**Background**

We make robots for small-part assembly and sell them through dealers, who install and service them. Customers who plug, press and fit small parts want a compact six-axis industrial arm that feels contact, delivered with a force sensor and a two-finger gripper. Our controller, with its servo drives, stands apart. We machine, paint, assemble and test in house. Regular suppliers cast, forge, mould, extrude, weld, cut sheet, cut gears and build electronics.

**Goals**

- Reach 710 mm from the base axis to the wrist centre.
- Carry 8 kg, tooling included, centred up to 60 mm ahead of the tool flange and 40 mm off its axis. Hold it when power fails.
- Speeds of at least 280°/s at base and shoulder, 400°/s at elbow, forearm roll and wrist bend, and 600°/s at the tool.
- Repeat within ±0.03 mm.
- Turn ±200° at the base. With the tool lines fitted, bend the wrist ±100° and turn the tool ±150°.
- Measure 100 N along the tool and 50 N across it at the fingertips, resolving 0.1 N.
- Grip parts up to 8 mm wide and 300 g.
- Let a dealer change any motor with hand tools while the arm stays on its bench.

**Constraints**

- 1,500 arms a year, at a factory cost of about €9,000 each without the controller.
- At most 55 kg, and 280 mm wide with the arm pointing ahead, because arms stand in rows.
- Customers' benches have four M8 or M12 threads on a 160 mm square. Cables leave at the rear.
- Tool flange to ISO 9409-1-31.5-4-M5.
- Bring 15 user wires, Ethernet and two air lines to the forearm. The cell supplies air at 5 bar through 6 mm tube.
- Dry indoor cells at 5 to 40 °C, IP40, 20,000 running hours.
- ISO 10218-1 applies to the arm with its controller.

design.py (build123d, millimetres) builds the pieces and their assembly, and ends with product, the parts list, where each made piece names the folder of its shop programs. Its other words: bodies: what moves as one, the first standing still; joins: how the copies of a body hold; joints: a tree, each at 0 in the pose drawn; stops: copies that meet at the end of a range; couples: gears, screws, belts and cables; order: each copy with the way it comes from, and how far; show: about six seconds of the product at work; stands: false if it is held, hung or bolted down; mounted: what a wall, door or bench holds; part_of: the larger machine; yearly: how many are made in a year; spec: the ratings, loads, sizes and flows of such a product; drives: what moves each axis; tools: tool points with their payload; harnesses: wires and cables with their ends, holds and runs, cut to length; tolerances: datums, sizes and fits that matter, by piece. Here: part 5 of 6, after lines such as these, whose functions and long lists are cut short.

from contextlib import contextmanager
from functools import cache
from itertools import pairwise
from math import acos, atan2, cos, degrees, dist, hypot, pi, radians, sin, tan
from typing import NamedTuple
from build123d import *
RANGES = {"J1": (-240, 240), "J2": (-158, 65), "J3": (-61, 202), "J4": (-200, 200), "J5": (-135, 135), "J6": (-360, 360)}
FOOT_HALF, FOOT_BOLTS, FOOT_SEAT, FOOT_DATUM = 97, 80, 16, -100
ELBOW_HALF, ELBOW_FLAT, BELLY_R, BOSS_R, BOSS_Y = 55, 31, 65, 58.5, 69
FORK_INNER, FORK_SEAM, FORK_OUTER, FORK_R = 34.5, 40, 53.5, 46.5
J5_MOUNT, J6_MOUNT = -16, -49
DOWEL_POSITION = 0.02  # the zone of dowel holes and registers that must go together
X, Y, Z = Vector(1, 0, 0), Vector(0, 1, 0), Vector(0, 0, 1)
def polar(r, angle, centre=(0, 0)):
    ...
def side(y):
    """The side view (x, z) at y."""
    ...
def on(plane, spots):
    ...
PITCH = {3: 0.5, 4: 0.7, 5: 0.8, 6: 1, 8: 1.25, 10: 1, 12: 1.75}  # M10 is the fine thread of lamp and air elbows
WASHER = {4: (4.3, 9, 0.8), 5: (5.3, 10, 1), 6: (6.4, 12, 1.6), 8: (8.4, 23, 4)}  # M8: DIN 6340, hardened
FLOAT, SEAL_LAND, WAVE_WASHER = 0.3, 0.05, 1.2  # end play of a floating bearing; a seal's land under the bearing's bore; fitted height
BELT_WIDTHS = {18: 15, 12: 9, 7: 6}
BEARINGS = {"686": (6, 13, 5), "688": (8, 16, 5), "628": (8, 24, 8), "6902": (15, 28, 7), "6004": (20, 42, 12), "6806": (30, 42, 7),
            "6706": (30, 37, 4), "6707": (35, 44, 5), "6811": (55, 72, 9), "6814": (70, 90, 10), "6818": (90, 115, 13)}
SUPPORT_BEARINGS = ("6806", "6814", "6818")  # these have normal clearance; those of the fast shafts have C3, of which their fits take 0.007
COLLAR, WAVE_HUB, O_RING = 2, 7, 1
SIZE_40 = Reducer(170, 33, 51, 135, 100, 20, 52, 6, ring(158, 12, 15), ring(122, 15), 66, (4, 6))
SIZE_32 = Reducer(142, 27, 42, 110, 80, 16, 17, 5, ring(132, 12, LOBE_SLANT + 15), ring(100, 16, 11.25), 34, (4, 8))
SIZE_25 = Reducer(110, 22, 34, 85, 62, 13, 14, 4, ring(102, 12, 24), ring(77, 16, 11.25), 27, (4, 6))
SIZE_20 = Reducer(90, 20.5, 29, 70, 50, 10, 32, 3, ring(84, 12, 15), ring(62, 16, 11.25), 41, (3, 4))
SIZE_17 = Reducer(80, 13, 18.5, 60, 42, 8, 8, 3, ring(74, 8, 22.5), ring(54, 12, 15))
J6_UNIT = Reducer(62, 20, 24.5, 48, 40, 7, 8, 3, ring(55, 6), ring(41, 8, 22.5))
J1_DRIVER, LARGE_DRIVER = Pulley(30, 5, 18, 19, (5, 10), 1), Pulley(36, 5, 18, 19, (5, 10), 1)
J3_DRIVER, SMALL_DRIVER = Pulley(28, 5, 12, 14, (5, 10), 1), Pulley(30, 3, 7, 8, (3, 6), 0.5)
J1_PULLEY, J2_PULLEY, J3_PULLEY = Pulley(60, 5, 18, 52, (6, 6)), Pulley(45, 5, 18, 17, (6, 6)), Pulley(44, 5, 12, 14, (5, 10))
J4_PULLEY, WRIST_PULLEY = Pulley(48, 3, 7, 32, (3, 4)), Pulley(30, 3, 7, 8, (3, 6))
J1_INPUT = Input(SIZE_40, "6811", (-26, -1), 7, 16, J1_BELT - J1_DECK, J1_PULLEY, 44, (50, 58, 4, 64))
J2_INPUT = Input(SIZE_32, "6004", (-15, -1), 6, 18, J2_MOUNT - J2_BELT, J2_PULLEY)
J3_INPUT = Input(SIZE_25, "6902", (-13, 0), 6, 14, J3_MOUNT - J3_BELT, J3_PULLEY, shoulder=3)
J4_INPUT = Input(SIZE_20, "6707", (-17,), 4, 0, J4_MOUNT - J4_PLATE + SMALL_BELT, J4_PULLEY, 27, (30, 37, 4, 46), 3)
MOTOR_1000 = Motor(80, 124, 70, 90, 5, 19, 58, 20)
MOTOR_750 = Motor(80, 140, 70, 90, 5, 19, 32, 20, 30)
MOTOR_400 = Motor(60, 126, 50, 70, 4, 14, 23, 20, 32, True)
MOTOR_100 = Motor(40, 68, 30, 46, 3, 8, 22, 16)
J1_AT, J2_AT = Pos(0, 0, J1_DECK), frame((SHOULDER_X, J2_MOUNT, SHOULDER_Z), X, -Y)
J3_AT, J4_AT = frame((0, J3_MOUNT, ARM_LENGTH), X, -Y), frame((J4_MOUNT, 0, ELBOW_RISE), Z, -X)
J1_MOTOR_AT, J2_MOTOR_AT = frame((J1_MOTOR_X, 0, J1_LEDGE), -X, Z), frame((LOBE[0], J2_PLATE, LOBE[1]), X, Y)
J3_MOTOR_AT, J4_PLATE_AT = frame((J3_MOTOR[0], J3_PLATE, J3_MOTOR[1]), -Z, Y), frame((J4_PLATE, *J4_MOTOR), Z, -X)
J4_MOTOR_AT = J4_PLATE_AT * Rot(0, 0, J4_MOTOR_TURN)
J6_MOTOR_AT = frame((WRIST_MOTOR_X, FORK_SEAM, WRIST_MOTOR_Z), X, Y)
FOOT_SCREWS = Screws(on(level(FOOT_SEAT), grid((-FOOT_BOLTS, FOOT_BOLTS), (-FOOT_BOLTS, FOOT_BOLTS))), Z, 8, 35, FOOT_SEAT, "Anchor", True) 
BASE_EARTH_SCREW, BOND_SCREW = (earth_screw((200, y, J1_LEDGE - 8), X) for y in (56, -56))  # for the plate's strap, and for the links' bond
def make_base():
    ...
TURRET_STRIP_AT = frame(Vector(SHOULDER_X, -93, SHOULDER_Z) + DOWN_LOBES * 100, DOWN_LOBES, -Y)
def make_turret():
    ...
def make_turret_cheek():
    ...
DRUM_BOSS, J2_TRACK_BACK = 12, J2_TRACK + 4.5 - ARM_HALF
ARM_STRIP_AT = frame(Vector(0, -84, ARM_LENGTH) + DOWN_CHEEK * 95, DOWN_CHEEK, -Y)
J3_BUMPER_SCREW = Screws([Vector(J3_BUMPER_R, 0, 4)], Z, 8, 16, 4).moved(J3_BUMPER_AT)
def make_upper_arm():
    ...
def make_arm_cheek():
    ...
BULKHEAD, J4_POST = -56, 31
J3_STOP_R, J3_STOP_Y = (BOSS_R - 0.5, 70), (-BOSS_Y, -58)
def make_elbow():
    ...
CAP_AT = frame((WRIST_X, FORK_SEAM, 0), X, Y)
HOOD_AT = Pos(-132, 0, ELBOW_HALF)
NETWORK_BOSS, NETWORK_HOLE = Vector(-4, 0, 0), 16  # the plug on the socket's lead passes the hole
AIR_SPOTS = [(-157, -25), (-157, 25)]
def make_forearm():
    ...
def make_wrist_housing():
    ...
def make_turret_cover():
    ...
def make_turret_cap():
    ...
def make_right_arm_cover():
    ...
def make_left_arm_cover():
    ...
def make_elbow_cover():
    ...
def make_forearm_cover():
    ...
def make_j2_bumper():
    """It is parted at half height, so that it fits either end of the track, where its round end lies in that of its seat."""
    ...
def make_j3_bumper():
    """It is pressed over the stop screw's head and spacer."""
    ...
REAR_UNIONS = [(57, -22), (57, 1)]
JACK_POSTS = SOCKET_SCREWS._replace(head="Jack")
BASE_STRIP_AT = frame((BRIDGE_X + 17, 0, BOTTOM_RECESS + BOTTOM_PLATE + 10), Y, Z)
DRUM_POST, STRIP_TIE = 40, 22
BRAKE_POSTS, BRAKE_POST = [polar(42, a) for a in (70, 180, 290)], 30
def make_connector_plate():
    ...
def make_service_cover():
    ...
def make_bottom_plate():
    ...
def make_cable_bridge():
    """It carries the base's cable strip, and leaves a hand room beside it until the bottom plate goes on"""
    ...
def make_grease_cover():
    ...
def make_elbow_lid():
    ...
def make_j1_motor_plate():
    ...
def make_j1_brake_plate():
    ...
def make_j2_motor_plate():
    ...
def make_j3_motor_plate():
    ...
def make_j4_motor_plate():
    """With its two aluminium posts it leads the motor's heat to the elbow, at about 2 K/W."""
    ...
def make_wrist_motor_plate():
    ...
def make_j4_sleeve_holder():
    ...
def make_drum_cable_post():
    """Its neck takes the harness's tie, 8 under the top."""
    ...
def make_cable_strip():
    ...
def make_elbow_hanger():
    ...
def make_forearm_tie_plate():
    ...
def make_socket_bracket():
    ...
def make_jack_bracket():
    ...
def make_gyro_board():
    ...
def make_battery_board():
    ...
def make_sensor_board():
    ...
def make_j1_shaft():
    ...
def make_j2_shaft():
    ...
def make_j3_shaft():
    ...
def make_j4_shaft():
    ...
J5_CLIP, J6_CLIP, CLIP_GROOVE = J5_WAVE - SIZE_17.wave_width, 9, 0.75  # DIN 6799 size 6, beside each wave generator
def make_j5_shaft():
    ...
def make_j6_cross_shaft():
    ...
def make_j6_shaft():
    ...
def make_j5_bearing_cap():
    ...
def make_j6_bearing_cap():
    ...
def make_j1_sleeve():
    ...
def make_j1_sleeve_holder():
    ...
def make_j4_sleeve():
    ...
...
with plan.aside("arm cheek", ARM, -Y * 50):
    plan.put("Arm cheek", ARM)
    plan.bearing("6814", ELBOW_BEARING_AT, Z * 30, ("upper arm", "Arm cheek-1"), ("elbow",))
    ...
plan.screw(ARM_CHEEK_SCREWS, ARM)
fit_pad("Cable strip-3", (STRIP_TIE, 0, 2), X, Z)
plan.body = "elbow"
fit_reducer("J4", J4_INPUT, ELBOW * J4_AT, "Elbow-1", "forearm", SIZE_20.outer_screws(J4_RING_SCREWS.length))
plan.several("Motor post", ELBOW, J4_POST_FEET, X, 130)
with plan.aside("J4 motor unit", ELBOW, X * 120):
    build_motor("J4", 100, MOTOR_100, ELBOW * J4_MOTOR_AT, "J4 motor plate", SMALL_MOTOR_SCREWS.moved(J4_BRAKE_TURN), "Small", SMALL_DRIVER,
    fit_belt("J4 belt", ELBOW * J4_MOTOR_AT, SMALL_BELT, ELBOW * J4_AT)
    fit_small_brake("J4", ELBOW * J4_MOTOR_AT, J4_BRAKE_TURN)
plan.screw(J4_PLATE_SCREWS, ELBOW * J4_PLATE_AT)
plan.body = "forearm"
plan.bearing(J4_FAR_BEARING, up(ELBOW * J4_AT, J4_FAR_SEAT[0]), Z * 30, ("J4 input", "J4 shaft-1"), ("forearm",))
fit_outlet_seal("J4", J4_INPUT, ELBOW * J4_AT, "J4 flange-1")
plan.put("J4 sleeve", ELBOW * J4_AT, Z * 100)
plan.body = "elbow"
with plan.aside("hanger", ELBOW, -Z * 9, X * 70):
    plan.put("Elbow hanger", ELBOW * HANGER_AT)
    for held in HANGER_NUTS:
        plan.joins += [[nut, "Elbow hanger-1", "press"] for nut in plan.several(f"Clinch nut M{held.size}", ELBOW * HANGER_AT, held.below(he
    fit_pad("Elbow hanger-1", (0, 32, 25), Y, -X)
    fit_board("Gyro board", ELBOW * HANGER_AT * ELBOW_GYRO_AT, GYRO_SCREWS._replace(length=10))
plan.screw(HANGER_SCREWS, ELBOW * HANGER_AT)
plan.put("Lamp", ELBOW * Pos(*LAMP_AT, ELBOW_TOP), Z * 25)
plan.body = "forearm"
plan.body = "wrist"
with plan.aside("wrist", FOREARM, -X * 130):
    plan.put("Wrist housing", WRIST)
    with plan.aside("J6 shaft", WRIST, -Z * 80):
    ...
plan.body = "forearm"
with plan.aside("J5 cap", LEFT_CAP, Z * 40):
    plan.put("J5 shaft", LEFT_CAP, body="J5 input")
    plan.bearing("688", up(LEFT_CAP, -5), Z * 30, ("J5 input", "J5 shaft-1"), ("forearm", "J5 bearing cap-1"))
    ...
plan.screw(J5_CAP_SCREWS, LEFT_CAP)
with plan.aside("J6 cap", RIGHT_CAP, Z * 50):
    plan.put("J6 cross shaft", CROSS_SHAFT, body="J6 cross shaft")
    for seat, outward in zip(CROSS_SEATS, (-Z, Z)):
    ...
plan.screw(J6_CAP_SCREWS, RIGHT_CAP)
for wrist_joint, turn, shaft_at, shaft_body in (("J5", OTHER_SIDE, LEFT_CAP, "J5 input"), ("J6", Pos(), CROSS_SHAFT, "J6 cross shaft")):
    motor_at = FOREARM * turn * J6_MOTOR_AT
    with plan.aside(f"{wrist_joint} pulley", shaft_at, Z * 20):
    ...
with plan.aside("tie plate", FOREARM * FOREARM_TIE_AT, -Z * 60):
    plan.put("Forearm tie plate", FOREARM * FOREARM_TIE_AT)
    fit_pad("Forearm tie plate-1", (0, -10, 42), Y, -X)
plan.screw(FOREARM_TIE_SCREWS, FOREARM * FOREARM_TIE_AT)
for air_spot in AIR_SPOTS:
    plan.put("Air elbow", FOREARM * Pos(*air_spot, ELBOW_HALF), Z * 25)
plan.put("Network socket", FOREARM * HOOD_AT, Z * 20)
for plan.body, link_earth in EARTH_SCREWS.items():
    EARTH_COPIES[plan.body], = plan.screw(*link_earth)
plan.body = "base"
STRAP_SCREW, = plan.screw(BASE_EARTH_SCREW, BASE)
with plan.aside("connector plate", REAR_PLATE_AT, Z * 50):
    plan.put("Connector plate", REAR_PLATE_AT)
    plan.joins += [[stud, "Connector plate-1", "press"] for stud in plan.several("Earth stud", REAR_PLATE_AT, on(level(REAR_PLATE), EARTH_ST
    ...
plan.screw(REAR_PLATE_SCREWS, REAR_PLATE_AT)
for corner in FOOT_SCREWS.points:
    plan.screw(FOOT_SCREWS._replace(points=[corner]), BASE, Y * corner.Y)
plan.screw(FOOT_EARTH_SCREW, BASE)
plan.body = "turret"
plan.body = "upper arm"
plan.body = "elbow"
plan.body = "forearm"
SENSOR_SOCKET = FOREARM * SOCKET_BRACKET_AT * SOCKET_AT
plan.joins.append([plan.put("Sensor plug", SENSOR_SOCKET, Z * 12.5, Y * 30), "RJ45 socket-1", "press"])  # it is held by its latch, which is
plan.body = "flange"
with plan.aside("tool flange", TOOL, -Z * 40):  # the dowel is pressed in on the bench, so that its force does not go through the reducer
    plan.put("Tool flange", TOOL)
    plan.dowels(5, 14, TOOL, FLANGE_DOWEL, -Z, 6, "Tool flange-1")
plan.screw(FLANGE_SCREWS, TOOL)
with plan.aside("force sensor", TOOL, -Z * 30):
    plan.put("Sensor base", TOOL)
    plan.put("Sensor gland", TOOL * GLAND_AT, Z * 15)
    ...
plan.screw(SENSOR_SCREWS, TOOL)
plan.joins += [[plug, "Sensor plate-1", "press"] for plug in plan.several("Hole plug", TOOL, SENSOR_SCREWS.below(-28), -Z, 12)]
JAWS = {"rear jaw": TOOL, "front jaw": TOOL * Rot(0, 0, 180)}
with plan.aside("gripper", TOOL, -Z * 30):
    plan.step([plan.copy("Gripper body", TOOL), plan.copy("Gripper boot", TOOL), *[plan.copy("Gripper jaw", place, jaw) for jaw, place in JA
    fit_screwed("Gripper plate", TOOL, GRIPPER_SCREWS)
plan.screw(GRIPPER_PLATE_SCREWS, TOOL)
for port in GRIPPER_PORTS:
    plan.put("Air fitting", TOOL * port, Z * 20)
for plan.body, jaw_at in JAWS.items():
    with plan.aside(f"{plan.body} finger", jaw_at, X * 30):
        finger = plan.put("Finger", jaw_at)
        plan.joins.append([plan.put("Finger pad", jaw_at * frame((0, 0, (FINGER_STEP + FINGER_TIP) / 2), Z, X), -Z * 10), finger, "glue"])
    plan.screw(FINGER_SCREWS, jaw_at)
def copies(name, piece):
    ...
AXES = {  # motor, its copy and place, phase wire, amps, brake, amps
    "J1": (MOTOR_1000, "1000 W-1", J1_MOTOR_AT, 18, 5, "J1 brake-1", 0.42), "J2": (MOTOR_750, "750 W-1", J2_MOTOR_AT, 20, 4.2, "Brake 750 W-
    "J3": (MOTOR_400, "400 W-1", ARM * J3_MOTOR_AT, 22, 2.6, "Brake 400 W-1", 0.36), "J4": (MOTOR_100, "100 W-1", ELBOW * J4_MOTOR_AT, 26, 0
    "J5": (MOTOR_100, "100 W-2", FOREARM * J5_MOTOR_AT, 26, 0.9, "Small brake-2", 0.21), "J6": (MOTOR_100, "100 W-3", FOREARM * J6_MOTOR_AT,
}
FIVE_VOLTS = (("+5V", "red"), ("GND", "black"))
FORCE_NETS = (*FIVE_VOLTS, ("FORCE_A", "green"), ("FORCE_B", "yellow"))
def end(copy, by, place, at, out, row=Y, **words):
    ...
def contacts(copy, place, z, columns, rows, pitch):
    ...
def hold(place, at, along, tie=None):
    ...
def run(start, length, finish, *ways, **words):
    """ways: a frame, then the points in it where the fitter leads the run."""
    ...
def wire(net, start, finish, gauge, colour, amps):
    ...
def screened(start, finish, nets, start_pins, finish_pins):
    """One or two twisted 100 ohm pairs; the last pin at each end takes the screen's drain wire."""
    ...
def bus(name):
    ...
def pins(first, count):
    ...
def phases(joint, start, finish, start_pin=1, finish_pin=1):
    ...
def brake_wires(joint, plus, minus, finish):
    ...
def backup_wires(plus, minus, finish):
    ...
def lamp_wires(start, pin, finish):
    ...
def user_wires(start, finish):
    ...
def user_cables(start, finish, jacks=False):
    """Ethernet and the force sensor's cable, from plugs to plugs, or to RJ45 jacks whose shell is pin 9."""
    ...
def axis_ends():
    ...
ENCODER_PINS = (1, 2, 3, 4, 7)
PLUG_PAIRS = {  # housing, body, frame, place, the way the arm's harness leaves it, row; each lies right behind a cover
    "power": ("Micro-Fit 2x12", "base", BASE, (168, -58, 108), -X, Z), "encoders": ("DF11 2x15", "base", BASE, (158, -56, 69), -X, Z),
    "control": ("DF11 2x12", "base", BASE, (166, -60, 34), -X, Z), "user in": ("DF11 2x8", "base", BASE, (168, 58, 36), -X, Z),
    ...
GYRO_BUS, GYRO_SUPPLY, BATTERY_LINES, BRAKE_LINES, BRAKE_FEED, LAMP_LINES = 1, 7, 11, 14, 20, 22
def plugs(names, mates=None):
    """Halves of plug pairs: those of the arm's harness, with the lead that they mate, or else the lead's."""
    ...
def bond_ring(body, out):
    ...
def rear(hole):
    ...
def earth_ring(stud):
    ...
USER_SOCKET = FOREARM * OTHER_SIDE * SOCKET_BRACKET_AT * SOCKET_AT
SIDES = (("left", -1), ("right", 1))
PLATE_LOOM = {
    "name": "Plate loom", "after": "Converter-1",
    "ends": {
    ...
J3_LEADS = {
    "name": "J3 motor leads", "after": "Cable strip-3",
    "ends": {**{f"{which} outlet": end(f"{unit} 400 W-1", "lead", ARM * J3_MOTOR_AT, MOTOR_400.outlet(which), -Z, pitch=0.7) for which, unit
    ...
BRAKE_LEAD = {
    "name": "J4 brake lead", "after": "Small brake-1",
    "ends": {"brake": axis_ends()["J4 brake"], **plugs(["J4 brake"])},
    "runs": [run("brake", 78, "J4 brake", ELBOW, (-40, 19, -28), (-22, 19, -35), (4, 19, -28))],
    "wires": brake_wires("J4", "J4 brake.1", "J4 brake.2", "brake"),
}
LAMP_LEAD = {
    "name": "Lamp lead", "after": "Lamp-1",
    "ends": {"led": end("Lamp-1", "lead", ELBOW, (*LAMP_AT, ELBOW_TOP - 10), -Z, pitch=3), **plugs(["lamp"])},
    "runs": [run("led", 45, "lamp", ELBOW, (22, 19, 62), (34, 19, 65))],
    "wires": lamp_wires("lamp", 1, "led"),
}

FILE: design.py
FOREARM_LEADS = {
    "name": "Forearm socket leads", "after": "Socket hood-1",
    "ends": {"user socket": contacts("D-sub socket-1", USER_SOCKET, -10, 5, 3, 2.3), "sensor socket": contacts("RJ45 socket-1", SENSOR_SOCKET, -10, 3, 3, 2.3),
             "net socket": contacts("Network socket-1", FOREARM * HOOD_AT * Pos(NETWORK_BOSS), -6, 3, 3, 2.3), **plugs(("user out", "sensor out", "net out"))},
    "runs": [run("user socket", 38, "user out"), run("sensor socket", 35, "sensor out"), run("net socket", 75, "net out", FOREARM, (-131, 14, 30), (-125, 38, 27))],
    "wires": user_wires("user out", "user socket"),
    "cables": user_cables("out", "socket", jacks=True),
}
LEADS = [PLATE_LOOM, J3_LEADS, BRAKE_LEAD, LAMP_LEAD, FOREARM_LEADS]
BONDS = {"base": -Z, "turret": (-1, 0, 0), "upper arm": -Z, "elbow": (0, -1, 2), "forearm": Z}  # the way each ring's wires leave
ARM_HARNESS = {
    "name": "Arm", "after": STRAP_SCREW,

    "ends": {
        **axis_ends(), **{name: half for lead in LEADS for name, half in plugs([name for name in lead["ends"] if name in PLUG_PAIRS], lead["name"]).items()},
        **{f"air {k} in": end(f"Air union-{k}", "fitting", rear(hole), (0, 0, -14), -Z) for k, hole in enumerate(REAR_UNIONS, 1)},
        **{f"air {k} out": end(f"Air elbow-{k}", "fitting", FOREARM, (*spot, ELBOW_HALF - 10), -Z) for k, spot in enumerate(AIR_SPOTS, 1)},
        **{name: {"by": "splice", **hold(BASE, (x, y, 66), Z)} for name, x, y in (("brakes", 92, 12), ("backup", 84, 28), ("backup return", 74, 14))},
        **{f"{body} bond": bond_ring(body, out) for body, out in BONDS.items()},
        "battery": {"board": "Battery board-1", "ref": "J1"}, "gyro 1": {"board": "Gyro board-1", "ref": "J1"}, "gyro 2": {"board": "Gyro board-2", "ref": "J1"},
    },
    "holds": {
        "base": hold(BASE, (46, 50, 32), X), **{name: hold(BASE, (128, 56 * s, 104), (-1, 0, 1)) for name, s in SIDES},
        **{name: hold(place, (0, 0, 6 if name == "brake tie" else 10), X, f"Tie mount-{k}") for k, (name, place) in enumerate(TIE_MOUNTS.items(), 1)},
        "bridge": hold(BASE_STRIP_AT, (STRIP_TIE, 0, 10.2), X, "Cable strip-1"), "below J1": hold(BASE_STRIP_AT, (-STRIP_TIE, 0, 10.2), X, "Cable strip-1"),
        "above J1": hold(TURRET_STRIP_AT, (STRIP_TIE, 0, 10.2), X, "Cable strip-2"), "turret": hold(BASE, (56, -42, 336), (1, 1, 0)),
        "below J2": hold(TURRET_STRIP_AT, (-STRIP_TIE, 0, 10), X, "Cable strip-2"),
        "above J2": hold(ARM, (0, DRUM_BOSS - DRUM_POST + 8, -1), Y, "Drum cable post-1"),
        "below J3": hold(ARM * ARM_STRIP_AT, (STRIP_TIE, 0, 9.5), X, "Cable strip-3"),
        "above J3": hold(ELBOW, (52, -33.5, 52), X, "Elbow hanger-1"), "elbow": hold(ELBOW, (58, -18, 21), X),
        "after J4": hold(FOREARM, (-125, 0, -1), X, "Forearm tie plate-1"),
    },
    "runs": [
        run("power", 36, "left"), run("encoders", 50, "left"), run("control", 90, "left"), run("base bond", 100, "left", BASE, (197, -70, 116), (165, -72, 100)),
        run("user in", 85, "right"), run("sensor in", 70, "right"), run("net in", 50, "right"), run("air 1 in", 86, "right"), run("air 2 in", 85, "right"),
        *[run(name, 112, f"{name} tie", BASE, (104, 50 * s, 120), (81, 47 * s, 102), cover="ties") for name, s in SIDES],
        run("left tie", 150, "base", BASE, (82, -32, 38), (87, 8, 28), (76, 42, 30), cover="ties"), run("right tie", 59, "base", BASE, (72, 48, 39), cover="ties"),
        run("J1 brake", 115, "brake tie", BASE, (110, -12, 197), (112, -52, 190), (132, -68, 182)),
        run("brake tie", 145, "left", BASE, (172, -70, 170), (150, -72, 156), (118, -66, 146), (116, -62, 122), cover="twisted"),
        run("battery", 165, "right", BASE, (196, 58, 170), (205, 70, 145), (198, 73, 112), (160, 72, 98), cover="twisted"),
        run("brakes", 85, "base", BASE, (84, 30, 42)), run("backup", 65, "base", BASE, (76, 38, 43)), run("backup return", 70, "base", BASE, (70, 30, 43)),
        run("base", 95, "J1 motor", BASE, (72, 36, 40), (94, 4, 48)), run("base", 100, "J1 encoder", BASE, (78, 38, 26), (98, 5, 28)),
        run("base", 66, "bridge", BASE, (12, 50, 32), cover="ties"), run("bridge", 2 * STRIP_TIE, "below J1"),
        run("below J1", 530, "above J1", BASE, (-4, -56, 46), (-8, -60, 84), (-4, -26, 112), (0, -4, 145), (0, 6, 250), (0, -10, 286), (-3, -45, 297), (-6, -75, 308), (-12, -97, 335), cover="braid"),
        run("above J1", 150, "turret", BASE, (-14, -104, 346), (2, -88, 332), (16, -66, 330), (36, -56, 332)),
        run("turret", 70, "J2 motor", BASE, (60, -15, 342), (48, 3, 348)), run("turret", 55, "J2 brake", BASE, (58, -26, 344), (42, -21, 348)), run("turret", 85, "J2 encoder", BASE, (68, -29, 347), (62, -34, 364), (46, -44, 356)),
        run("above J1", 70, "gyro 1", BASE, (-16, -110, 354), (2, -112, 360)),
        run("above J1", 2 * STRIP_TIE, "below J2"), run("above J1", 75, "turret bond", BASE, (-38, -106, 402), (-44, -94, 422)),
        run("below J2", 240, "above J2", ARM, (38, -105, -28), (46, -103, 6), (24, -97, 34), (-6, -82, 20), (-5, -58, 3), cover="braid"),
        run("above J2", 255, "below J3", ARM, (-2, 1, 20), (4, 0, 56), (10, -18, 86), (14, -50, 100), (16, -72, 116), (21, -92, 146), cover="ties"),
        run("below J3", 100, "J3 encoder", ARM, (24, -98, 206), (42, -97, 196)), run("below J3", 100, "J3 brake", ARM, (26, -97, 212), (50, -95, 200)),
        run("below J3", 130, "J3 motor", ARM, (26, -96, 218), (56, -94, 206)), run("below J3", 80, "upper arm bond", ARM, (12, -94, 160), (-6, -89, 158)),
        run("below J3", 280, "above J3", ARM, (15, -93, 225), (34, -91, 262), (32, -89, 298), (-2, -70, 306), (-8, -47, 324), (10, -37, 348), cover="braid"),
        run("above J3", 62, "elbow", ELBOW, (69, -28, 45), (71, -20, 28)),
        run("elbow", 50, "J4 motor", ELBOW, (40, -20, 19), (23, -14, 19)), run("elbow", 35, "J4 encoder"),
        run("above J3", 82, "gyro 2", ELBOW, (68, -29, 62), (62, -4, 68), (40, 3, 65)), run("above J3", 80, "lamp", ELBOW, (70, -24, 63), (72, 6, 69)),
        run("J4 brake", 80, "elbow", ELBOW, (60, 12, -18), (66, -12, 8)), run("elbow bond", 85, "elbow", ELBOW, (63, 10, -16), (66, -12, 8)),
        run("above J3", 470, "after J4", ELBOW, (80, -36, 28), (82, -30, -14), (80, 2, -30), (78, 34, -6), (78, 30, 34), (64, 6, 46), (38, 0, 35), (-22, 0, 30), (-100, 0, 30), cover="braid"),
        run("after J4", 55, "J5 motor", FOREARM, (-142, 1, -14), cover="sleeve"), run("after J4", 55, "J5 encoder", FOREARM, (-144, 14, -14)),
        run("after J4", 45, "J6 motor", FOREARM, (-142, -1, 12)), run("after J4", 55, "J6 encoder", FOREARM, (-144, -12, 12)),
        run("after J4", 95, "J5 brake", FOREARM, (-138, -15, -2), (-142, -44, -3), (-155, -55, -16)), run("after J4", 95, "J6 brake", FOREARM, (-138, 15, 4), (-142, 44, 14), (-155, 55, 20)),
        run("after J4", 80, "user out", FOREARM, (-138, -12, 5), (-134, -40, 18)), run("after J4", 80, "sensor out", FOREARM, (-141, 14, -3), (-140, 40, -20)),
        run("after J4", 80, "net out", FOREARM, (-142, 13, -4), (-130, 38, -11)), run("after J4", 80, "forearm bond", FOREARM, (-137, -14, 0), (-120, -40, -2)),
        run("after J4", 76, "air 1 out", FOREARM, (-148, -18, 12)), run("after J4", 76, "air 2 out", FOREARM, (-148, 18, 12)),
    ],
    "wires": [
        *[line for n, joint in enumerate(AXES) for line in (*phases(joint, "power", f"{joint} motor", 4 * n + 1), *backup_wires("backup.1", "backup return.1", f"{joint} encoder"),
                                                            *brake_wires(joint, "brakes.1", f"control.{BRAKE_LINES + n}", f"{joint} brake"))],
        *[wire("PE", f"{link} bond.1", f"{following} bond.1", 16, "flex green-yellow", 0) for link, following in pairwise(BONDS)],
        *[wire(net, f"control.{BATTERY_LINES + k}", to, 28, colour, 0.01)
          for k, (net, to, colour) in enumerate((("+5V", "battery.1", "red"), ("GND", "backup return.1", "black"), ("VCELL", "battery.4", "white")))],
        wire("VBAT", "battery.3", "backup.1", 28, "orange", 0.01), wire("GND", "battery.2", "backup return.1", 28, "brown", 0.01),
        *[wire(net, f"control.{GYRO_SUPPLY + 2 * n + k}", f"gyro {n + 1}.{k + 1}", 30, colour, 0.1) for n in (0, 1) for k, (net, colour) in enumerate(FIVE_VOLTS)],
        *[wire("BRAKE+", f"control.{pin}", "brakes.1", 24, "yellow", 0.95) for pin in pins(BRAKE_FEED, 2)],
        *lamp_wires("control", LAMP_LINES, "lamp"), *user_wires("user in", "user out"),
    ],
    "cables": [
        *[screened("encoders", f"{joint} encoder", bus(joint), pins(5 * n + 1, 5), ENCODER_PINS) for n, joint in enumerate(AXES)],
        *[screened("control", f"gyro {n + 1}", [f"GYRO{n + 1}_{line}>GYRO_{line}" for line in "AB"], pins(GYRO_BUS + 3 * n, 3), pins(3, 3)) for n in (0, 1)],
        *user_cables("in", "out"),
        *[{"kind": "PU hose 4x2.5", "d": 4, "from": f"air {k} in", "to": f"air {k} out"} for k in (1, 2)],
    ],
}
# The three lines are tied into one bundle beside the forearm's saddle, which also takes the pull off the sensor's plug, and part again at the gripper.
# The sensor's body clears the forearm through all of J5's range, but the cable round its flange meets it at 125 degrees,
# and past half a turn of J6 the bundle swings under the fingers and is twisted more than it bears for long: hence this tool's limits in the controller.
TOOL_LIMITS = {"J5": (-120, 120), "J6": (-180, 180)}
TOOL_HARNESS = {
    "name": "Tool lines",
    "ends": {
        **{f"air {k}": end(f"Air elbow-{k}", "fitting", FOREARM * Pos(*spot, ELBOW_HALF), ELBOW_FITTING, -X) for k, spot in enumerate(AIR_SPOTS, 1)},
        **{f"port {k}": end(f"Air fitting-{k}", "fitting", TOOL * port, (0, 0, 17), Z) for k, port in enumerate(GRIPPER_PORTS, 1)},
        "plug": end("RJ45 socket-1", "RJ45", SENSOR_SOCKET, (0, 0, 44), Z, drawn="Sensor plug-1"), "sensor": end("Sensor gland-1", "mould", TOOL * GLAND_AT, GLAND_MOUTH, X),
    },
    "holds": {**{f"saddle {k}": hold(place, (0, 0, SADDLE_HEIGHT + 2.2), X, f"Tie saddle-{k}") for k, place in enumerate(plan.places["Tie saddle"], 1)},
              "forearm": hold(FOREARM, (-236, -50, 64), (-1, -0.12, 0.35)), "gripper": hold(TOOL, (-62, 0, -86), (1, 0, 1))},
    "runs": [
        run("air 1", 69, "forearm"), run("air 2", 110, "forearm", FOREARM, (-196, 12, 66), (-208, -24, 63)),
        run("plug", 195, "saddle 1", FOREARM, (-274, 60, -19), (-282, 62, 10), (-258, 63, 36), (-222, 62, 52), (-198, 46, 60)), run("saddle 1", 98, "forearm", FOREARM, (-197, -12, 60), (-210, -34, 60)),
        run("forearm", 610, "gripper", TOOL, (-4, -58, 172), (-92, -46, 166), (-160, -22, 100), (-174, 0, 10), (-142, 6, -74), (-96, 2, -102), cover="ties"),
        run("gripper", 38, "port 1"), run("gripper", 28, "port 2"), run("gripper", 160, "saddle 3", TOOL, (-42, 18, -68), (-18, 50, -48), (14, 52, -30)),
        run("saddle 3", 78, "saddle 2", TOOL, (49, 4, 0)), run("saddle 2", 178, "sensor", TOOL, *[(*polar(47, a), -9.5) for a in range(300, 119, -30)]),
    ],
    "cables": [{"kind": "black 4x0.08 screened torsion robot cable", "d": 4, "from": "plug", "to": "sensor", "amps": 0.1},
               *[{"kind": "black PU hose 4x2.5", "d": 4, "from": f"air {k}", "to": f"port {k}"} for k in (1, 2)]],
}
SENSOR_HARNESSES = [
    {"name": "Sensor lead", "after": "Sensor board-1",
     "ends": {"gland": end("Sensor gland-1", "lead", TOOL * GLAND_AT, (0, 0, -5), -Z, X, pitch=0.7), "board": {"board": "Sensor board-1", "ref": "J1", "fitted_in_place": True}},
     "runs": [run("gland", 65, "board", TOOL, (0, 28, -10.5), (1, 26, -18), (13, 25.5, -22), (15, 15, -25), (9, 10, -29))],
     "wires": [wire(net, f"gland.{k}", f"board.{k}", 30, colour, 0.1) for k, (net, colour) in enumerate(FORCE_NETS, 1)]},
    *[{"name": f"Quartz {n}", "after": "Quartz package-4",
       "ends": {"quartz": end(f"Quartz package-{n}", "lead", TOOL * Rot(0, 0, 90 * n - 90), (INNER_POST[1], 0, QUARTZ_Z), -X, pitch=0.7), "board": {"board": "Sensor board-1", "ref": ref}},
       "runs": [run("quartz", 15, "board")],
       "wires": [wire(net, f"quartz.{k}", f"board.{k}", 32, colour, 0) for k, (net, colour) in enumerate(zip(nets.split(), ("white", "black", "blue")), 1)]}
      for n, (ref, nets) in enumerate((("J3", "Q4 MID Q3"), ("J4", "Q5 MID Q6"), ("J5", "Q8 MID Q7"), ("J2", "Q1 MID Q2")), 1)],
]
EARTH_STRAP = {
    "name": "Earth strap", "after": STRAP_SCREW,
    "ends": {"plate": earth_ring(2), "base": end(STRAP_SCREW, "ring M4", BASE, BASE_EARTH_SCREW.points[0], -Z, X)},
    "runs": [run("base", 150, "plate", BASE, (206, 56, 108), (208, 36, 84), (209, 6, 84), (212, -5, 108))],
    "wires": [wire("PE", "plate.1", "base.1", 16, "green-yellow", 0)],
}
HARNESSES = [ARM_HARNESS, *LEADS, EARTH_STRAP, TOOL_HARNESS, *SENSOR_HARNESSES]


if __name__ == "__main__":
    assembly = Compound(children=[
        *copies("Base", make_base()),  # Base
        *copies("J1 shaft", make_j1_shaft()),  # J1 shaft
        *copies("J1 motor plate", make_j1_motor_plate()),  # J1 motor plate
        *copies("J1 brake plate", make_j1_brake_plate()),  # J1 brake plate
        *copies("Grease cover", make_grease_cover()),  # Grease cover
        *copies("Bottom plate", make_bottom_plate()),  # Bottom plate
        *copies("Cable bridge", make_cable_bridge()),  # Cable bridge
        *copies("Turret", make_turret()),  # Turret
        *copies("J1 sleeve holder", make_j1_sleeve_holder()),  # J1 sleeve holder
        *copies("J1 sleeve", make_j1_sleeve()),  # J1 sleeve
        *copies("J2 shaft", make_j2_shaft()),  # J2 shaft
        *copies("J2 motor plate", make_j2_motor_plate()),  # J2 motor plate
        *copies("Upper arm", make_upper_arm()),  # Upper arm
        *copies("Drum cable post", make_drum_cable_post()),  # Drum cable post
        *copies("Turret cheek", make_turret_cheek()),  # Turret cheek
        *copies("J2 stop", make_j2_stop()),  # J2 stop
        *copies("J2 bumper", make_j2_bumper()),  # J2 bumper
        *copies("J3 bumper", make_j3_bumper()),  # J3 bumper
        *copies("Gyro board", make_gyro_board()),  # Gyro board
        *copies("Cable strip", make_cable_strip()),  # Cable strip
        *copies("J3 shaft", make_j3_shaft()),  # J3 shaft
        *copies("Brass pad", make_brass_pad()),  # Brass pad
        *copies("J3 motor plate", make_j3_motor_plate()),  # J3 motor plate
        *copies("Elbow", make_elbow()),  # Elbow
        *copies("J3 stop", make_j3_stop()),  # J3 stop
        *copies("Arm cheek", make_arm_cheek()),  # Arm cheek
        *copies("J4 shaft", make_j4_shaft()),  # J4 shaft
        *copies("J4 housing", make_j4_housing()),  # J4 housing
        *copies("J4 motor plate", make_j4_motor_plate()),  # J4 motor plate
        *copies("J4 flange", make_j4_flange()),  # J4 flange
        *copies("J4 sleeve", make_j4_sleeve()),  # J4 sleeve
        *copies("J4 sleeve holder", make_j4_sleeve_holder()),  # J4 sleeve holder
        *copies("Elbow hanger", make_elbow_hanger()),  # Elbow hanger
        *copies("Forearm", make_forearm()),  # Forearm
        *copies("Wrist housing", make_wrist_housing()),  # Wrist housing
        *copies("J6 shaft", make_j6_shaft()),  # J6 shaft
        *copies("J5 shaft", make_j5_shaft()),  # J5 shaft
        *copies("J5 bearing cap", make_j5_bearing_cap()),  # J5 bearing cap
        *copies("J6 cross shaft", make_j6_cross_shaft()),  # J6 cross shaft
        *copies("J6 bearing cap", make_j6_bearing_cap()),  # J6 bearing cap
        *copies("Wrist motor plate", make_wrist_motor_plate()),  # Wrist motor plate
        *copies("Socket bracket", make_socket_bracket()),  # Socket bracket
        *copies("Jack bracket", make_jack_bracket()),  # Jack bracket
        *copies("Forearm tie plate", make_forearm_tie_plate()),  # Forearm tie plate
        *copies("Socket hood", make_socket_hood()),  # Socket hood
        *copies("Connector plate", make_connector_plate()),  # Connector plate
        *copies("Battery board", make_battery_board()),  # Battery board
        *copies("Service cover", make_service_cover()),  # Service cover
        *copies("Turret cap", make_turret_cap()),  # Turret cap
        *copies("Turret cover", make_turret_cover()),  # Turret cover
        *copies("Right arm cover", make_right_arm_cover()),  # Right arm cover
        *copies("Left arm cover", make_left_arm_cover()),  # Left arm cover
        *copies("Elbow cover", make_elbow_cover()),  # Elbow cover
        *copies("Elbow lid", make_elbow_lid()),  # Elbow lid
        *copies("Forearm cover", make_forearm_cover()),  # Forearm cover
        *copies("Tool flange", make_tool_flange()),  # Tool flange
        *copies("Sensor adapter", make_sensor_adapter()),  # Sensor adapter
        *copies("Sensor base", make_sensor_base()),  # Sensor base
        *copies("Sensor board", make_sensor_board()),  # Sensor board
        *copies("Sensor plate", make_sensor_plate()),  # Sensor plate
        *copies("Sensor sleeve", make_sensor_sleeve()),  # Sensor sleeve
        *copies("Gripper plate", make_gripper_plate()),  # Gripper plate
        *copies("Finger", make_finger()),  # Finger
        *copies("Finger pad", make_finger_pad()),  # Finger pad
        *copies("J1 motor pulley", make_pulley(J1_DRIVER)),  # J1 motor pulley
        *copies("Large motor pulley", make_pulley(LARGE_DRIVER)),  # Large motor pulley
        *copies("J3 motor pulley", make_pulley(J3_DRIVER)),  # J3 motor pulley
        *copies("Small motor pulley", make_pulley(SMALL_DRIVER)),  # Small motor pulley
        *copies("J1 pulley", make_pulley(J1_PULLEY)),  # J1 pulley
        *copies("J2 pulley", make_pulley(J2_PULLEY)),  # J2 pulley
        *copies("J3 pulley", make_pulley(J3_PULLEY)),  # J3 pulley
        *copies("J4 pulley", make_pulley(J4_PULLEY)),  # J4 pulley
        *copies("Wrist pulley", make_pulley(WRIST_PULLEY)),  # Wrist pulley
        *copies("J1 seal", make_shaft_seal(*J1_INPUT.inlet)),  # J1 seal
        *copies("J1 outlet seal", make_shaft_seal(*J1_INPUT.outlet[:3])),  # J1 outlet seal
        *copies("J1 flexspline", make_flexspline(SIZE_40)),  # J1 flexspline
        *copies("J1 circular spline", make_circular_spline(SIZE_40)),  # J1 circular spline
        *copies("J1 wave generator", make_wave_generator(SIZE_40)),  # J1 wave generator
        *copies("Motor 1000 W", make_motor(MOTOR_1000)),  # Motor 1000 W
        *copies("Rotor 1000 W", make_rotor(MOTOR_1000)),  # Rotor 1000 W
        *copies("Encoder 1000 W", make_motor_end(MOTOR_1000, "encoder")),  # Encoder 1000 W
        *copies("Brake post", make_post(7, BRAKE_POST, 5, 19)),  # Brake post
        *copies("J1 belt", make_belt(J1_DRIVER, J1_PULLEY, belt_span(J1_MOTOR_AT, J1_AT).length)),  # J1 belt
        *copies("J1 brake", make_j1_brake()),  # J1 brake
        *copies("J1 brake disc", make_j1_brake_disc()),  # J1 brake disc
        *copies("Chafe pad", make_chafe_pad()),  # Chafe pad
        *copies("J2 seal", make_shaft_seal(*J2_INPUT.inlet)),  # J2 seal
        *copies("J2 flexspline", make_flexspline(SIZE_32)),  # J2 flexspline
        *copies("J2 circular spline", make_circular_spline(SIZE_32)),  # J2 circular spline
        *copies("J2 wave generator", make_wave_generator(SIZE_32)),  # J2 wave generator
        *copies("Motor 750 W", make_motor(MOTOR_750)),  # Motor 750 W
        *copies("Rotor 750 W", make_rotor(MOTOR_750)),  # Rotor 750 W
        *copies("Encoder 750 W", make_motor_end(MOTOR_750, "encoder")),  # Encoder 750 W
        *copies("Brake 750 W", make_motor_end(MOTOR_750, "brake")),  # Brake 750 W
        *copies("J2 belt", make_belt(LARGE_DRIVER, J2_PULLEY, belt_span(J2_MOTOR_AT, J2_AT).length)),  # J2 belt
        *copies("Spacer 3x5", make_spacer(3, 6, 5)),  # Spacer 3x5
        *copies("Spacer 4x10", make_spacer(4, 8, 10)),  # Spacer 4x10
        *copies("Spacer 3x2", make_spacer(3, 6, 2)),  # Spacer 3x2
        *copies("J3 seal", make_shaft_seal(*J3_INPUT.inlet)),  # J3 seal
        *copies("J3 flexspline", make_flexspline(SIZE_25)),  # J3 flexspline
        *copies("J3 circular spline", make_circular_spline(SIZE_25)),  # J3 circular spline
        *copies("J3 wave generator", make_wave_generator(SIZE_25)),  # J3 wave generator
        *copies("Motor 400 W", make_motor(MOTOR_400)),  # Motor 400 W

        *copies("Rotor 400 W", make_rotor(MOTOR_400)),  # Rotor 400 W
        *copies("Encoder 400 W", make_motor_end(MOTOR_400, "encoder")),  # Encoder 400 W
        *copies("Brake 400 W", make_motor_end(MOTOR_400, "brake")),  # Brake 400 W
        *copies("J3 belt", make_belt(J3_DRIVER, J3_PULLEY, belt_span(J3_MOTOR_AT, J3_AT).length)),  # J3 belt
        *copies("Wave washer", washer(81, 89.6, WAVE_WASHER)),  # Wave washer
        *copies("Large wave washer", washer(105, 114.6, WAVE_WASHER)),  # Large wave washer
        *copies("Spacer 8x4", make_spacer(8, 13, J3_BUMPER_SCREW.grip)),  # Spacer 8x4
        *copies("J4 seal", make_shaft_seal(*J4_INPUT.inlet)),  # J4 seal
        *copies("J4 outlet seal", make_shaft_seal(*J4_INPUT.outlet[:3])),  # J4 outlet seal
        *copies("J4 flexspline", make_flexspline(SIZE_20)),  # J4 flexspline
        *copies("J4 circular spline", make_circular_spline(SIZE_20)),  # J4 circular spline
        *copies("J4 wave generator", make_wave_generator(SIZE_20)),  # J4 wave generator
        *copies("Motor post", make_post(10, J4_POST, 8, 12)),  # Motor post
        *copies("Motor 100 W", make_motor(MOTOR_100)),  # Motor 100 W
        *copies("Rotor 100 W", make_rotor(MOTOR_100)),  # Rotor 100 W
        *copies("Encoder 100 W", make_motor_end(MOTOR_100, "encoder")),  # Encoder 100 W
        *copies("J4 belt", make_belt(SMALL_DRIVER, J4_PULLEY, belt_span(J4_MOTOR_AT, J4_AT).length)),  # J4 belt
        *copies("Spacer 3x10", make_spacer(3, 5, 10)),  # Spacer 3x10
        *copies("Small brake", make_small_brake()),  # Small brake
        *copies("Small brake disc", make_small_brake_disc()),  # Small brake disc
        *copies("Lamp", make_lamp()),  # Lamp
        *copies("Mitre gear", make_mitre_gear()),  # Mitre gear
        *copies("Spacer 8x4.5", make_spacer(8, 11, 4.5)),  # Spacer 8x4.5
        *copies("J6 wave generator", make_wave_generator(J6_UNIT, 2)),  # J6 wave generator
        *copies("J6 reducer case", make_j6_reducer_case()),  # J6 reducer case
        *copies("J6 reducer output", make_j6_reducer_output()),  # J6 reducer output
        *copies("J5 flexspline", make_flexspline(SIZE_17)),  # J5 flexspline
        *copies("J5 circular spline", make_circular_spline(SIZE_17)),  # J5 circular spline
        *copies("J5 wave generator", make_wave_generator(SIZE_17, FORK_SEAM + J5_MOUNT + J5_CLIP)),  # J5 wave generator
        *copies("Wrist belt", make_belt(SMALL_DRIVER, WRIST_PULLEY, belt_span(J6_MOTOR_AT, CAP_AT).length)),  # Wrist belt
        *copies("D-sub socket", make_d_sub_socket()),  # D-sub socket
        *copies("Jack screw M3x6", make_jack_screw()),  # Jack screw M3x6
        *copies("RJ45 socket", make_rj45_socket()),  # RJ45 socket
        *copies("Air elbow", make_air_elbow()),  # Air elbow
        *copies("Network socket", make_network_socket()),  # Network socket
        *copies("Tie mount", make_tie_mount()),  # Tie mount
        *copies("Power socket", make_main_socket(28, [90, 210, 330])),  # Power socket
        *copies("Signal socket", make_main_socket(25, [20, 90, 160, 235, 305])),  # Signal socket
        *copies("Release socket", make_release_socket()),  # Release socket
        *copies("Socket nut", make_nut(25, 30, 4)),  # Socket nut
        *copies("Air union", make_air_union()),  # Air union
        *copies("Union nut", make_nut(12, 15, 4)),  # Union nut
        *copies("Brake supply", make_module()),  # Brake supply
        *copies("Converter", make_module()),  # Converter
        *copies("Sensor plug", make_sensor_plug()),  # Sensor plug
        *copies("Sensor gland", make_sensor_gland()),  # Sensor gland
        *copies("Quartz package", make_quartz_package()),  # Quartz package
        *copies("Quartz shim", make_quartz_shim()),  # Quartz shim
        *copies("Sensor O-ring", make_o_ring(74.3, 1.5)),  # Sensor O-ring
        *copies("Hole plug", make_hole_plug()),  # Hole plug
        *copies("Gripper body", make_gripper_body()),  # Gripper body
        *copies("Gripper boot", make_gripper_boot()),  # Gripper boot
        *copies("Gripper jaw", make_gripper_jaw()),  # Gripper jaw
        *copies("Air fitting", make_air_fitting()),  # Air fitting
        *copies("Tie saddle", make_tie_saddle()),  # Tie saddle
        *copies("Anchor screw M8x35", make_anchor_screw(8)),  # Anchor screw M8x35
        *copies("Bearing 628 inner", make_inner_ring("628")),  # Bearing 628 inner
        *copies("Bearing 628 outer", make_outer_ring("628")),  # Bearing 628 outer
        *copies("Bearing 686 inner", make_inner_ring("686")),  # Bearing 686 inner
        *copies("Bearing 686 outer", make_outer_ring("686")),  # Bearing 686 outer
        *copies("Bearing 688 inner", make_inner_ring("688")),  # Bearing 688 inner
        *copies("Bearing 688 outer", make_outer_ring("688")),  # Bearing 688 outer
        *copies("Bearing 6004 inner", make_inner_ring("6004")),  # Bearing 6004 inner
        *copies("Bearing 6004 outer", make_outer_ring("6004")),  # Bearing 6004 outer
        *copies("Bearing 6706 inner", make_inner_ring("6706")),  # Bearing 6706 inner
        *copies("Bearing 6706 outer", make_outer_ring("6706")),  # Bearing 6706 outer
        *copies("Bearing 6707 inner", make_inner_ring("6707")),  # Bearing 6707 inner
        *copies("Bearing 6707 outer", make_outer_ring("6707")),  # Bearing 6707 outer
        *copies("Bearing 6806 inner", make_inner_ring("6806")),  # Bearing 6806 inner
        *copies("Bearing 6806 outer", make_outer_ring("6806")),  # Bearing 6806 outer
        *copies("Bearing 6811 inner", make_inner_ring("6811")),  # Bearing 6811 inner
        *copies("Bearing 6811 outer", make_outer_ring("6811")),  # Bearing 6811 outer
        *copies("Bearing 6814 inner", make_inner_ring("6814")),  # Bearing 6814 inner
        *copies("Bearing 6814 outer", make_outer_ring("6814")),  # Bearing 6814 outer
        *copies("Bearing 6818 inner", make_inner_ring("6818")),  # Bearing 6818 inner
        *copies("Bearing 6818 outer", make_outer_ring("6818")),  # Bearing 6818 outer
        *copies("Bearing 6902 inner", make_inner_ring("6902")),  # Bearing 6902 inner
        *copies("Bearing 6902 outer", make_outer_ring("6902")),  # Bearing 6902 outer
        *copies("Button screw M3x6", make_button_screw(3, 6)),  # Button screw M3x6
        *copies("Button screw M3x8", make_button_screw(3, 8)),  # Button screw M3x8
        *copies("Button screw M3x20", make_button_screw(3, 20)),  # Button screw M3x20
        *copies("Button screw M4x6", make_button_screw(4, 6)),  # Button screw M4x6
        *copies("Button screw M4x10", make_button_screw(4, 10)),  # Button screw M4x10
        *copies("Cap screw M3x6", make_cap_screw(3, 6)),  # Cap screw M3x6
        *copies("Cap screw M3x8", make_cap_screw(3, 8)),  # Cap screw M3x8
        *copies("Cap screw M3x10", make_cap_screw(3, 10)),  # Cap screw M3x10
        *copies("Cap screw M3x12", make_cap_screw(3, 12)),  # Cap screw M3x12
        *copies("Cap screw M3x16", make_cap_screw(3, 16)),  # Cap screw M3x16
        *copies("Cap screw M3x20", make_cap_screw(3, 20)),  # Cap screw M3x20
        *copies("Cap screw M3x25", make_cap_screw(3, 25)),  # Cap screw M3x25
        *copies("Cap screw M4x8", make_cap_screw(4, 8)),  # Cap screw M4x8
        *copies("Cap screw M4x10", make_cap_screw(4, 10)),  # Cap screw M4x10
        *copies("Cap screw M4x16", make_cap_screw(4, 16)),  # Cap screw M4x16
        *copies("Cap screw M4x20", make_cap_screw(4, 20)),  # Cap screw M4x20
        *copies("Cap screw M4x25", make_cap_screw(4, 25)),  # Cap screw M4x25
        *copies("Cap screw M4x30", make_cap_screw(4, 30)),  # Cap screw M4x30
        *copies("Cap screw M5x10", make_cap_screw(5, 10)),  # Cap screw M5x10
        *copies("Cap screw M5x12", make_cap_screw(5, 12)),  # Cap screw M5x12
        *copies("Cap screw M5x30", make_cap_screw(5, 30)),  # Cap screw M5x30
        *copies("Cap screw M5x35", make_cap_screw(5, 35)),  # Cap screw M5x35
        *copies("Cap screw M6x30", make_cap_screw(6, 30)),  # Cap screw M6x30
        *copies("Cap screw M6x50", make_cap_screw(6, 50)),  # Cap screw M6x50
        *copies("Cap screw M8x16", make_cap_screw(8, 16)),  # Cap screw M8x16
        *copies("Clinch nut M3", make_clinch_nut(3)),  # Clinch nut M3
        *copies("Clinch nut M4", make_clinch_nut(4)),  # Clinch nut M4
        *copies("Countersunk screw M3x6", make_countersunk_screw(3, 6)),  # Countersunk screw M3x6
        *copies("Countersunk screw M3x8", make_countersunk_screw(3, 8)),  # Countersunk screw M3x8
        *copies("Countersunk screw M3x16", make_countersunk_screw(3, 16)),  # Countersunk screw M3x16
        *copies("Countersunk screw M4x10", make_countersunk_screw(4, 10)),  # Countersunk screw M4x10
        *copies("Countersunk screw M5x10", make_countersunk_screw(5, 10)),  # Countersunk screw M5x10
        *copies("Countersunk screw M5x12", make_countersunk_screw(5, 12)),  # Countersunk screw M5x12
        *copies("Dowel 5x14", make_dowel(5, 14)),  # Dowel 5x14
        *copies("Dowel 6x12", make_dowel(6, 12)),  # Dowel 6x12
        *copies("Dowel 6x14", make_dowel(6, 14)),  # Dowel 6x14
        *copies("E-clip", make_e_clip()),  # E-clip
        *copies("Earth nut", make_nut(4, 7, 3.2)),  # Earth nut
        *copies("Earth stud", make_earth_stud()),  # Earth stud
        *copies("Earth washer", make_washer(4)),  # Earth washer
        *copies("O-ring 12", make_o_ring(12)),  # O-ring 12
        *copies("O-ring 54", make_o_ring(54)),  # O-ring 54
        *copies("O-ring 66", make_o_ring(66)),  # O-ring 66
        *copies("O-ring 77", make_o_ring(77)),  # O-ring 77
        *copies("O-ring 84", make_o_ring(84)),  # O-ring 84
        *copies("O-ring 92", make_o_ring(92)),  # O-ring 92
        *copies("O-ring 104", make_o_ring(104)),  # O-ring 104
        *copies("O-ring 117", make_o_ring(117)),  # O-ring 117
        *copies("O-ring 142", make_o_ring(142)),  # O-ring 142
        *copies("Retaining ring 16", make_cross_shaft_ring()),  # Retaining ring 16
        *copies("Retaining ring 24", make_retaining_ring(24)),  # Retaining ring 24
        *copies("Retaining ring 28", make_retaining_ring(28)),  # Retaining ring 28
        *copies("Retaining ring 42", make_retaining_ring(42)),  # Retaining ring 42
        *copies("Retaining ring 44", make_retaining_ring(44)),  # Retaining ring 44
        *copies("Retaining ring 72", make_retaining_ring(72)),  # Retaining ring 72
        *copies("Sems screw M4x8", make_sems_screw(4, 8)),  # Sems screw M4x8
        *copies("Sems screw M4x12", make_sems_screw(4, 12)),  # Sems screw M4x12
        *copies("Sems screw M4x16", make_sems_screw(4, 16)),  # Sems screw M4x16
        *copies("Sems screw M4x25", make_sems_screw(4, 25)),  # Sems screw M4x25
        *copies("Sems screw M5x16", make_sems_screw(5, 16)),  # Sems screw M5x16
        *copies("Sems screw M5x20", make_sems_screw(5, 20)),  # Sems screw M5x20
        *copies("Sems screw M6x16", make_sems_screw(6, 16)),  # Sems screw M6x16
        *copies("Sems screw M6x20", make_sems_screw(6, 20)),  # Sems screw M6x20
        *copies("Set screw M3x4", make_set_screw(3, 4)),  # Set screw M3x4
        *copies("Set screw M3x6", make_set_screw(3, 6)),  # Set screw M3x6
        *copies("Set screw M4x6", make_set_screw(4, 6)),  # Set screw M4x6
        *copies("Set screw M4x8", make_set_screw(4, 8)),  # Set screw M4x8
        *copies("Set screw M5x10", make_set_screw(5, 10)),  # Set screw M5x10
        *copies("Set screw M6x6", make_set_screw(6, 6)),  # Set screw M6x6
        *copies("Set screw M8x6", make_set_screw(8, 6)),  # Set screw M8x6
        *copies("Washer M8", make_washer(8)),  # Washer M8
    ])


# ---------------------------------------------------------------- The product

WHITE, BARE, PLATED, STEEL = "#e8e8ec paint", "aluminium", "zinc steel", "steel"


def made(name, material, finish):
    return {name: {"folder": name.lower().replace(" ", "_"), "material": material, "finish": finish}}


def bought(name, sold_as, finish, material, grams, threads=(), **words):
    return {name: {"bought": sold_as, "finish": finish, "material": material, "grams": grams, **({"threads": list(threads)} if threads else {}), **words}}


def thread(d, start, end, male=False, pitch=0):
    return {"male": male, "d": d, "pitch": pitch or PITCH[d], "from": list(start), "to": list(end)}


def tapped(d, centres, z0, z1):
    return [thread(d, (*centre, z0), (*centre, z1)) for centre in centres]


def reducer_parts(joint, unit, sold_as, grams):
    z = Z * (unit.width + WAVE_HUB / 2)
    hub_threads = [thread(unit.set_screw[0], way * unit.hub_d / 2 + z, way * unit.bore / 2 + z) for way in (X, Y) if unit.hub_d]
    return {**bought(f"{joint} flexspline", sold_as, STEEL, "alloy steel 42CrMo4", round(0.45 * grams)),
            **bought(f"{joint} circular spline", sold_as, "blackened steel", "alloy steel 42CrMo4", round(0.43 * grams), tapped(unit.bolt, unit.inner, unit.width, 6)),
            **bought(f"{joint} wave generator", sold_as, STEEL, "alloy steel 42CrMo4", round(0.12 * grams), hub_threads)}


def pulley_part(name, pulley, grams):
    sold_as = f"timing pulley HTD {pulley.teeth}-{pulley.pitch}M-{BELT_WIDTHS[pulley.width]}, {'flanged, ' * bool(pulley.flange)}{pulley.bore} H7 bore, tapped for two set screws"
    return bought(name, sold_as, BARE, "aluminium 7075-T6", grams, [thread(pulley.screw[0], way * pulley.r, way * pulley.bore / 2) for way in (X, Y)])


def motor_parts(watts, motor, torque, rpm, grams):
    sold_as = f"AC servo motor 200 V {watts} W, {torque} N m, up to {rpm} rpm, with absolute encoder" + " and 24 V brake" * bool(motor.brake) + ", on flying leads" * motor.leads
    brake = bought(f"Brake {watts} W", sold_as, STEEL, "steel C45", round(0.2 * grams)) if motor.brake else {}
    return {**bought(f"Motor {watts} W", sold_as, "black paint", "aluminium A380", round((0.7 - 0.2 * bool(brake)) * grams), tapped(motor.bolt, motor.holes, 0, -8)),
            **bought(f"Rotor {watts} W", sold_as, STEEL, "steel C45", round(0.24 * grams)), **bought(f"Encoder {watts} W", sold_as, "dark grey plastic", "PBT-GF30", round(0.06 * grams)), **brake}


def standard_parts():
    """Screws, nuts, washers, dowels, rings and bearings, by the names of their copies."""
    norms = {"Cap screw": "ISO4762", "Button screw": "ISO7380", "Countersunk screw": "ISO10642", "Set screw": "ISO4026", "Clinch nut": "CLINCH", "Dowel": "ISO2338", "O-ring": "ORING"}
    parts = {"Earth stud": {"bought": "STUD M4x10"}, "Earth nut": {"bought": "ISO4032 M4"}, "E-clip": {"bought": "DIN6799 6"}}
    for name in plan.places:
        kind, _, size = name.rpartition(" ")
        if kind in norms:
            parts[name] = {"bought": f"{norms[kind]} {size}" + f"x{O_RING}" * (kind == "O-ring"), **({"finish": "nickel"} if "screw" in kind else {})}
        elif kind == "Retaining ring":
            parts |= bought(name, f"light retaining ring (circlip) for a {size} mm bore", "blackened steel", "spring steel", round(0.04 * int(size), 1), flexible=True)
        elif kind == "Sems screw":
            d, length = map(int, size[1:].split("x"))
            parts |= bought(name, f"socket head screw {size} with captive washer", "nickel", "bolt steel 23MnB4", round(0.0056 * d * d * (length + 3.5 * d), 1),
                            [thread(d, (0, 0, -WASHER[d][2]), (0, 0, -length), True)])
    for size, (d, outer, width) in BEARINGS.items():
        for which, share in (("inner", 0.35), ("outer", 0.65)):
            name, grams = f"Bearing {size} {which}", round(share * 0.0042 * (outer ** 2 - d ** 2) * width, 1)
            clearance = "" if size in SUPPORT_BEARINGS else " C3"
            parts |= bought(name, f"ball bearing {size}-2RS{clearance} {d}x{outer}x{width}", STEEL, "bearing steel 100Cr6", grams)
    parts |= bought("Washer M8", "heavy washer DIN 6340 8.4x23x4, hardened to 350 HV", PLATED, "steel C45", 11)
    parts |= bought("Earth washer", "toothed contact washer for M4", PLATED, "spring steel", 0.3)
    parts |= bought("Jack screw M3x6", "D-sub jack screw, M3x6 stud, tapped 4-40", "nickel", "brass C360", 0.7, [thread(3, (0, 0, 0), (0, 0, -JACK_POSTS.length), True)])
    parts |= bought("Anchor screw M8x35", "socket head screw M8, into the bench", "nickel", "bolt steel 23MnB4", 19, [thread(8, (0, 0, -7), (0, 0, -FOOT_SEAT - FOOT_SCREWS.lift), True)], hosted=True)
    return parts


def close_holes(place, points, way, d):
    """Dowel holes that open toward way, reamed in one set-up and gauged for position."""
    return [{"at": point(place, *(p - way * 2)), "d": d, "size": "H7", "position": DOWEL_POSITION} for p in points]


def drawing(datums, features):
    return {"general": "ISO 2768-mK", "datums": datums, "features": features}


def from_pose(joint, ends):
    return [end - POSE.get(joint, 0) for end in ends]


def hinge(name, carrier, body, place, way=Z):
    limits = {"range": from_pose(name, RANGES[name])} if name in RANGES else {}
    return {"name": name, "type": "hinge", "on": carrier, "moves": body, "at": point(place), "axis": heading(place, way), **limits}


def spinner(name, carrier, place, way=Z):
    return hinge(name, carrier, name, place, way)


def reduction(joint, ratio, follower="circular spline"):
    return {"follows": f"{joint} input", "drive": joint, "ratio": ratio, "between": [f"{joint} wave generator-1", f"{joint} {follower}-1"], "unit": True}


def belt_stage(joint, shaft, driver, driven, belt):
    return {"follows": f"{joint} rotor", "drive": shaft, "between": [driver, driven], "belt": belt}


def drive(joint, motor, rated, peak, speed, **words):
    return {"joint": joint, "by": [f"Motor {motor}", f"Rotor {motor}"], "rated": rated, "peak": peak, "speed": speed, "brake": True, **words}


def jaws(opening):
    return {jaw: opening for jaw in JAWS}


J3_STOP_SEAT = on(side(sum(J3_STOP_Y) / 2), [polar(J3_STOP_R[0], 20)])[0]
FLANGE_SEAT, FLANGE_REGISTER = [-13, 0, 0], {"at": [FLANGE_BORE / 2, 0, 1.5], "position": DOWEL_POSITION}
GRIPPER = "pneumatic parallel gripper, 20 mm cylinder, 10 mm stroke, 42 N at 5 bar, with dust boot"
product = {
    "name": "Compact six-axis industrial robot arm with force sensor and gripper",
    "yearly": 1500,
    "pieces": {
        **made("Base", "aluminium A356", WHITE),
        **made("Turret", "aluminium A356", WHITE),
        **made("Turret cheek", "aluminium A356", WHITE),
        **made("Upper arm", "aluminium A356", WHITE),
        **made("Arm cheek", "aluminium A356", WHITE),
        **made("Elbow", "aluminium A356", WHITE),
        **made("Forearm", "aluminium A356", WHITE),
        **made("Wrist housing", "aluminium A356", WHITE),
        **made("Turret cover", "ABS V0", WHITE),
        **made("Turret cap", "ABS V0", WHITE),
        **made("Right arm cover", "ABS V0", WHITE),
        **made("Left arm cover", "ABS V0", WHITE),
        **made("Elbow cover", "ABS V0", WHITE),
        **made("Forearm cover", "ABS V0", WHITE),
        **made("J4 housing", "aluminium 6061-T6", WHITE),
        **made("J3 stop", "aluminium 6061-T6", WHITE),
        **made("Connector plate", "steel DC01", WHITE),
        **made("Service cover", "steel DC01", WHITE),
        **made("Elbow lid", "steel DC01", WHITE),
        **made("J4 motor plate", "aluminium 5052-H32", BARE),
        **made("Wrist motor plate", "steel DC01", PLATED),
        **made("J4 sleeve holder", "steel DC01", PLATED),
        **made("Cable strip", "steel DC01", PLATED),
        **made("Elbow hanger", "steel DC01", PLATED),
        **made("Forearm tie plate", "steel DC01", PLATED),
        **made("Socket bracket", "steel DC01", "#a8a23c paint"),
        **made("Jack bracket", "steel DC01", "#a8a23c paint"),
        **made("J2 stop", "structural steel S355", PLATED),
        **made("Cable bridge", "mild steel S235", PLATED),
        **made("Bottom plate", "mild steel S235", PLATED),
        **made("Drum cable post", "mild steel S235", PLATED),
        **made("J1 motor plate", "mild steel S235", PLATED),
        **made("J1 brake plate", "mild steel S235", PLATED),
        **made("J2 motor plate", "mild steel S235", PLATED),
        **made("J3 motor plate", "mild steel S235", PLATED),
        **made("J1 sleeve holder", "mild steel S235", PLATED),
        **made("Grease cover", "mild steel S235", PLATED),
        **made("J1 sleeve", "mild steel S235", PLATED),
        **made("J4 sleeve", "mild steel S235", PLATED),
        **made("J1 shaft", "steel C45", "blackened steel"),
        **made("J2 shaft", "steel C45", "blackened steel"),
        **made("J3 shaft", "steel C45", "blackened steel"),
        **made("J4 shaft", "steel C45", "blackened steel"),
        **made("J5 shaft", "steel C45", "blackened steel"),
        **made("J6 shaft", "steel C45", "blackened steel"),
        **made("J6 cross shaft", "steel C45", "blackened steel"),
        **made("Tool flange", "stainless steel 303", "stainless steel"),
        **made("J4 flange", "aluminium 6061-T6", BARE),
        **made("J5 bearing cap", "aluminium 6061-T6", BARE),
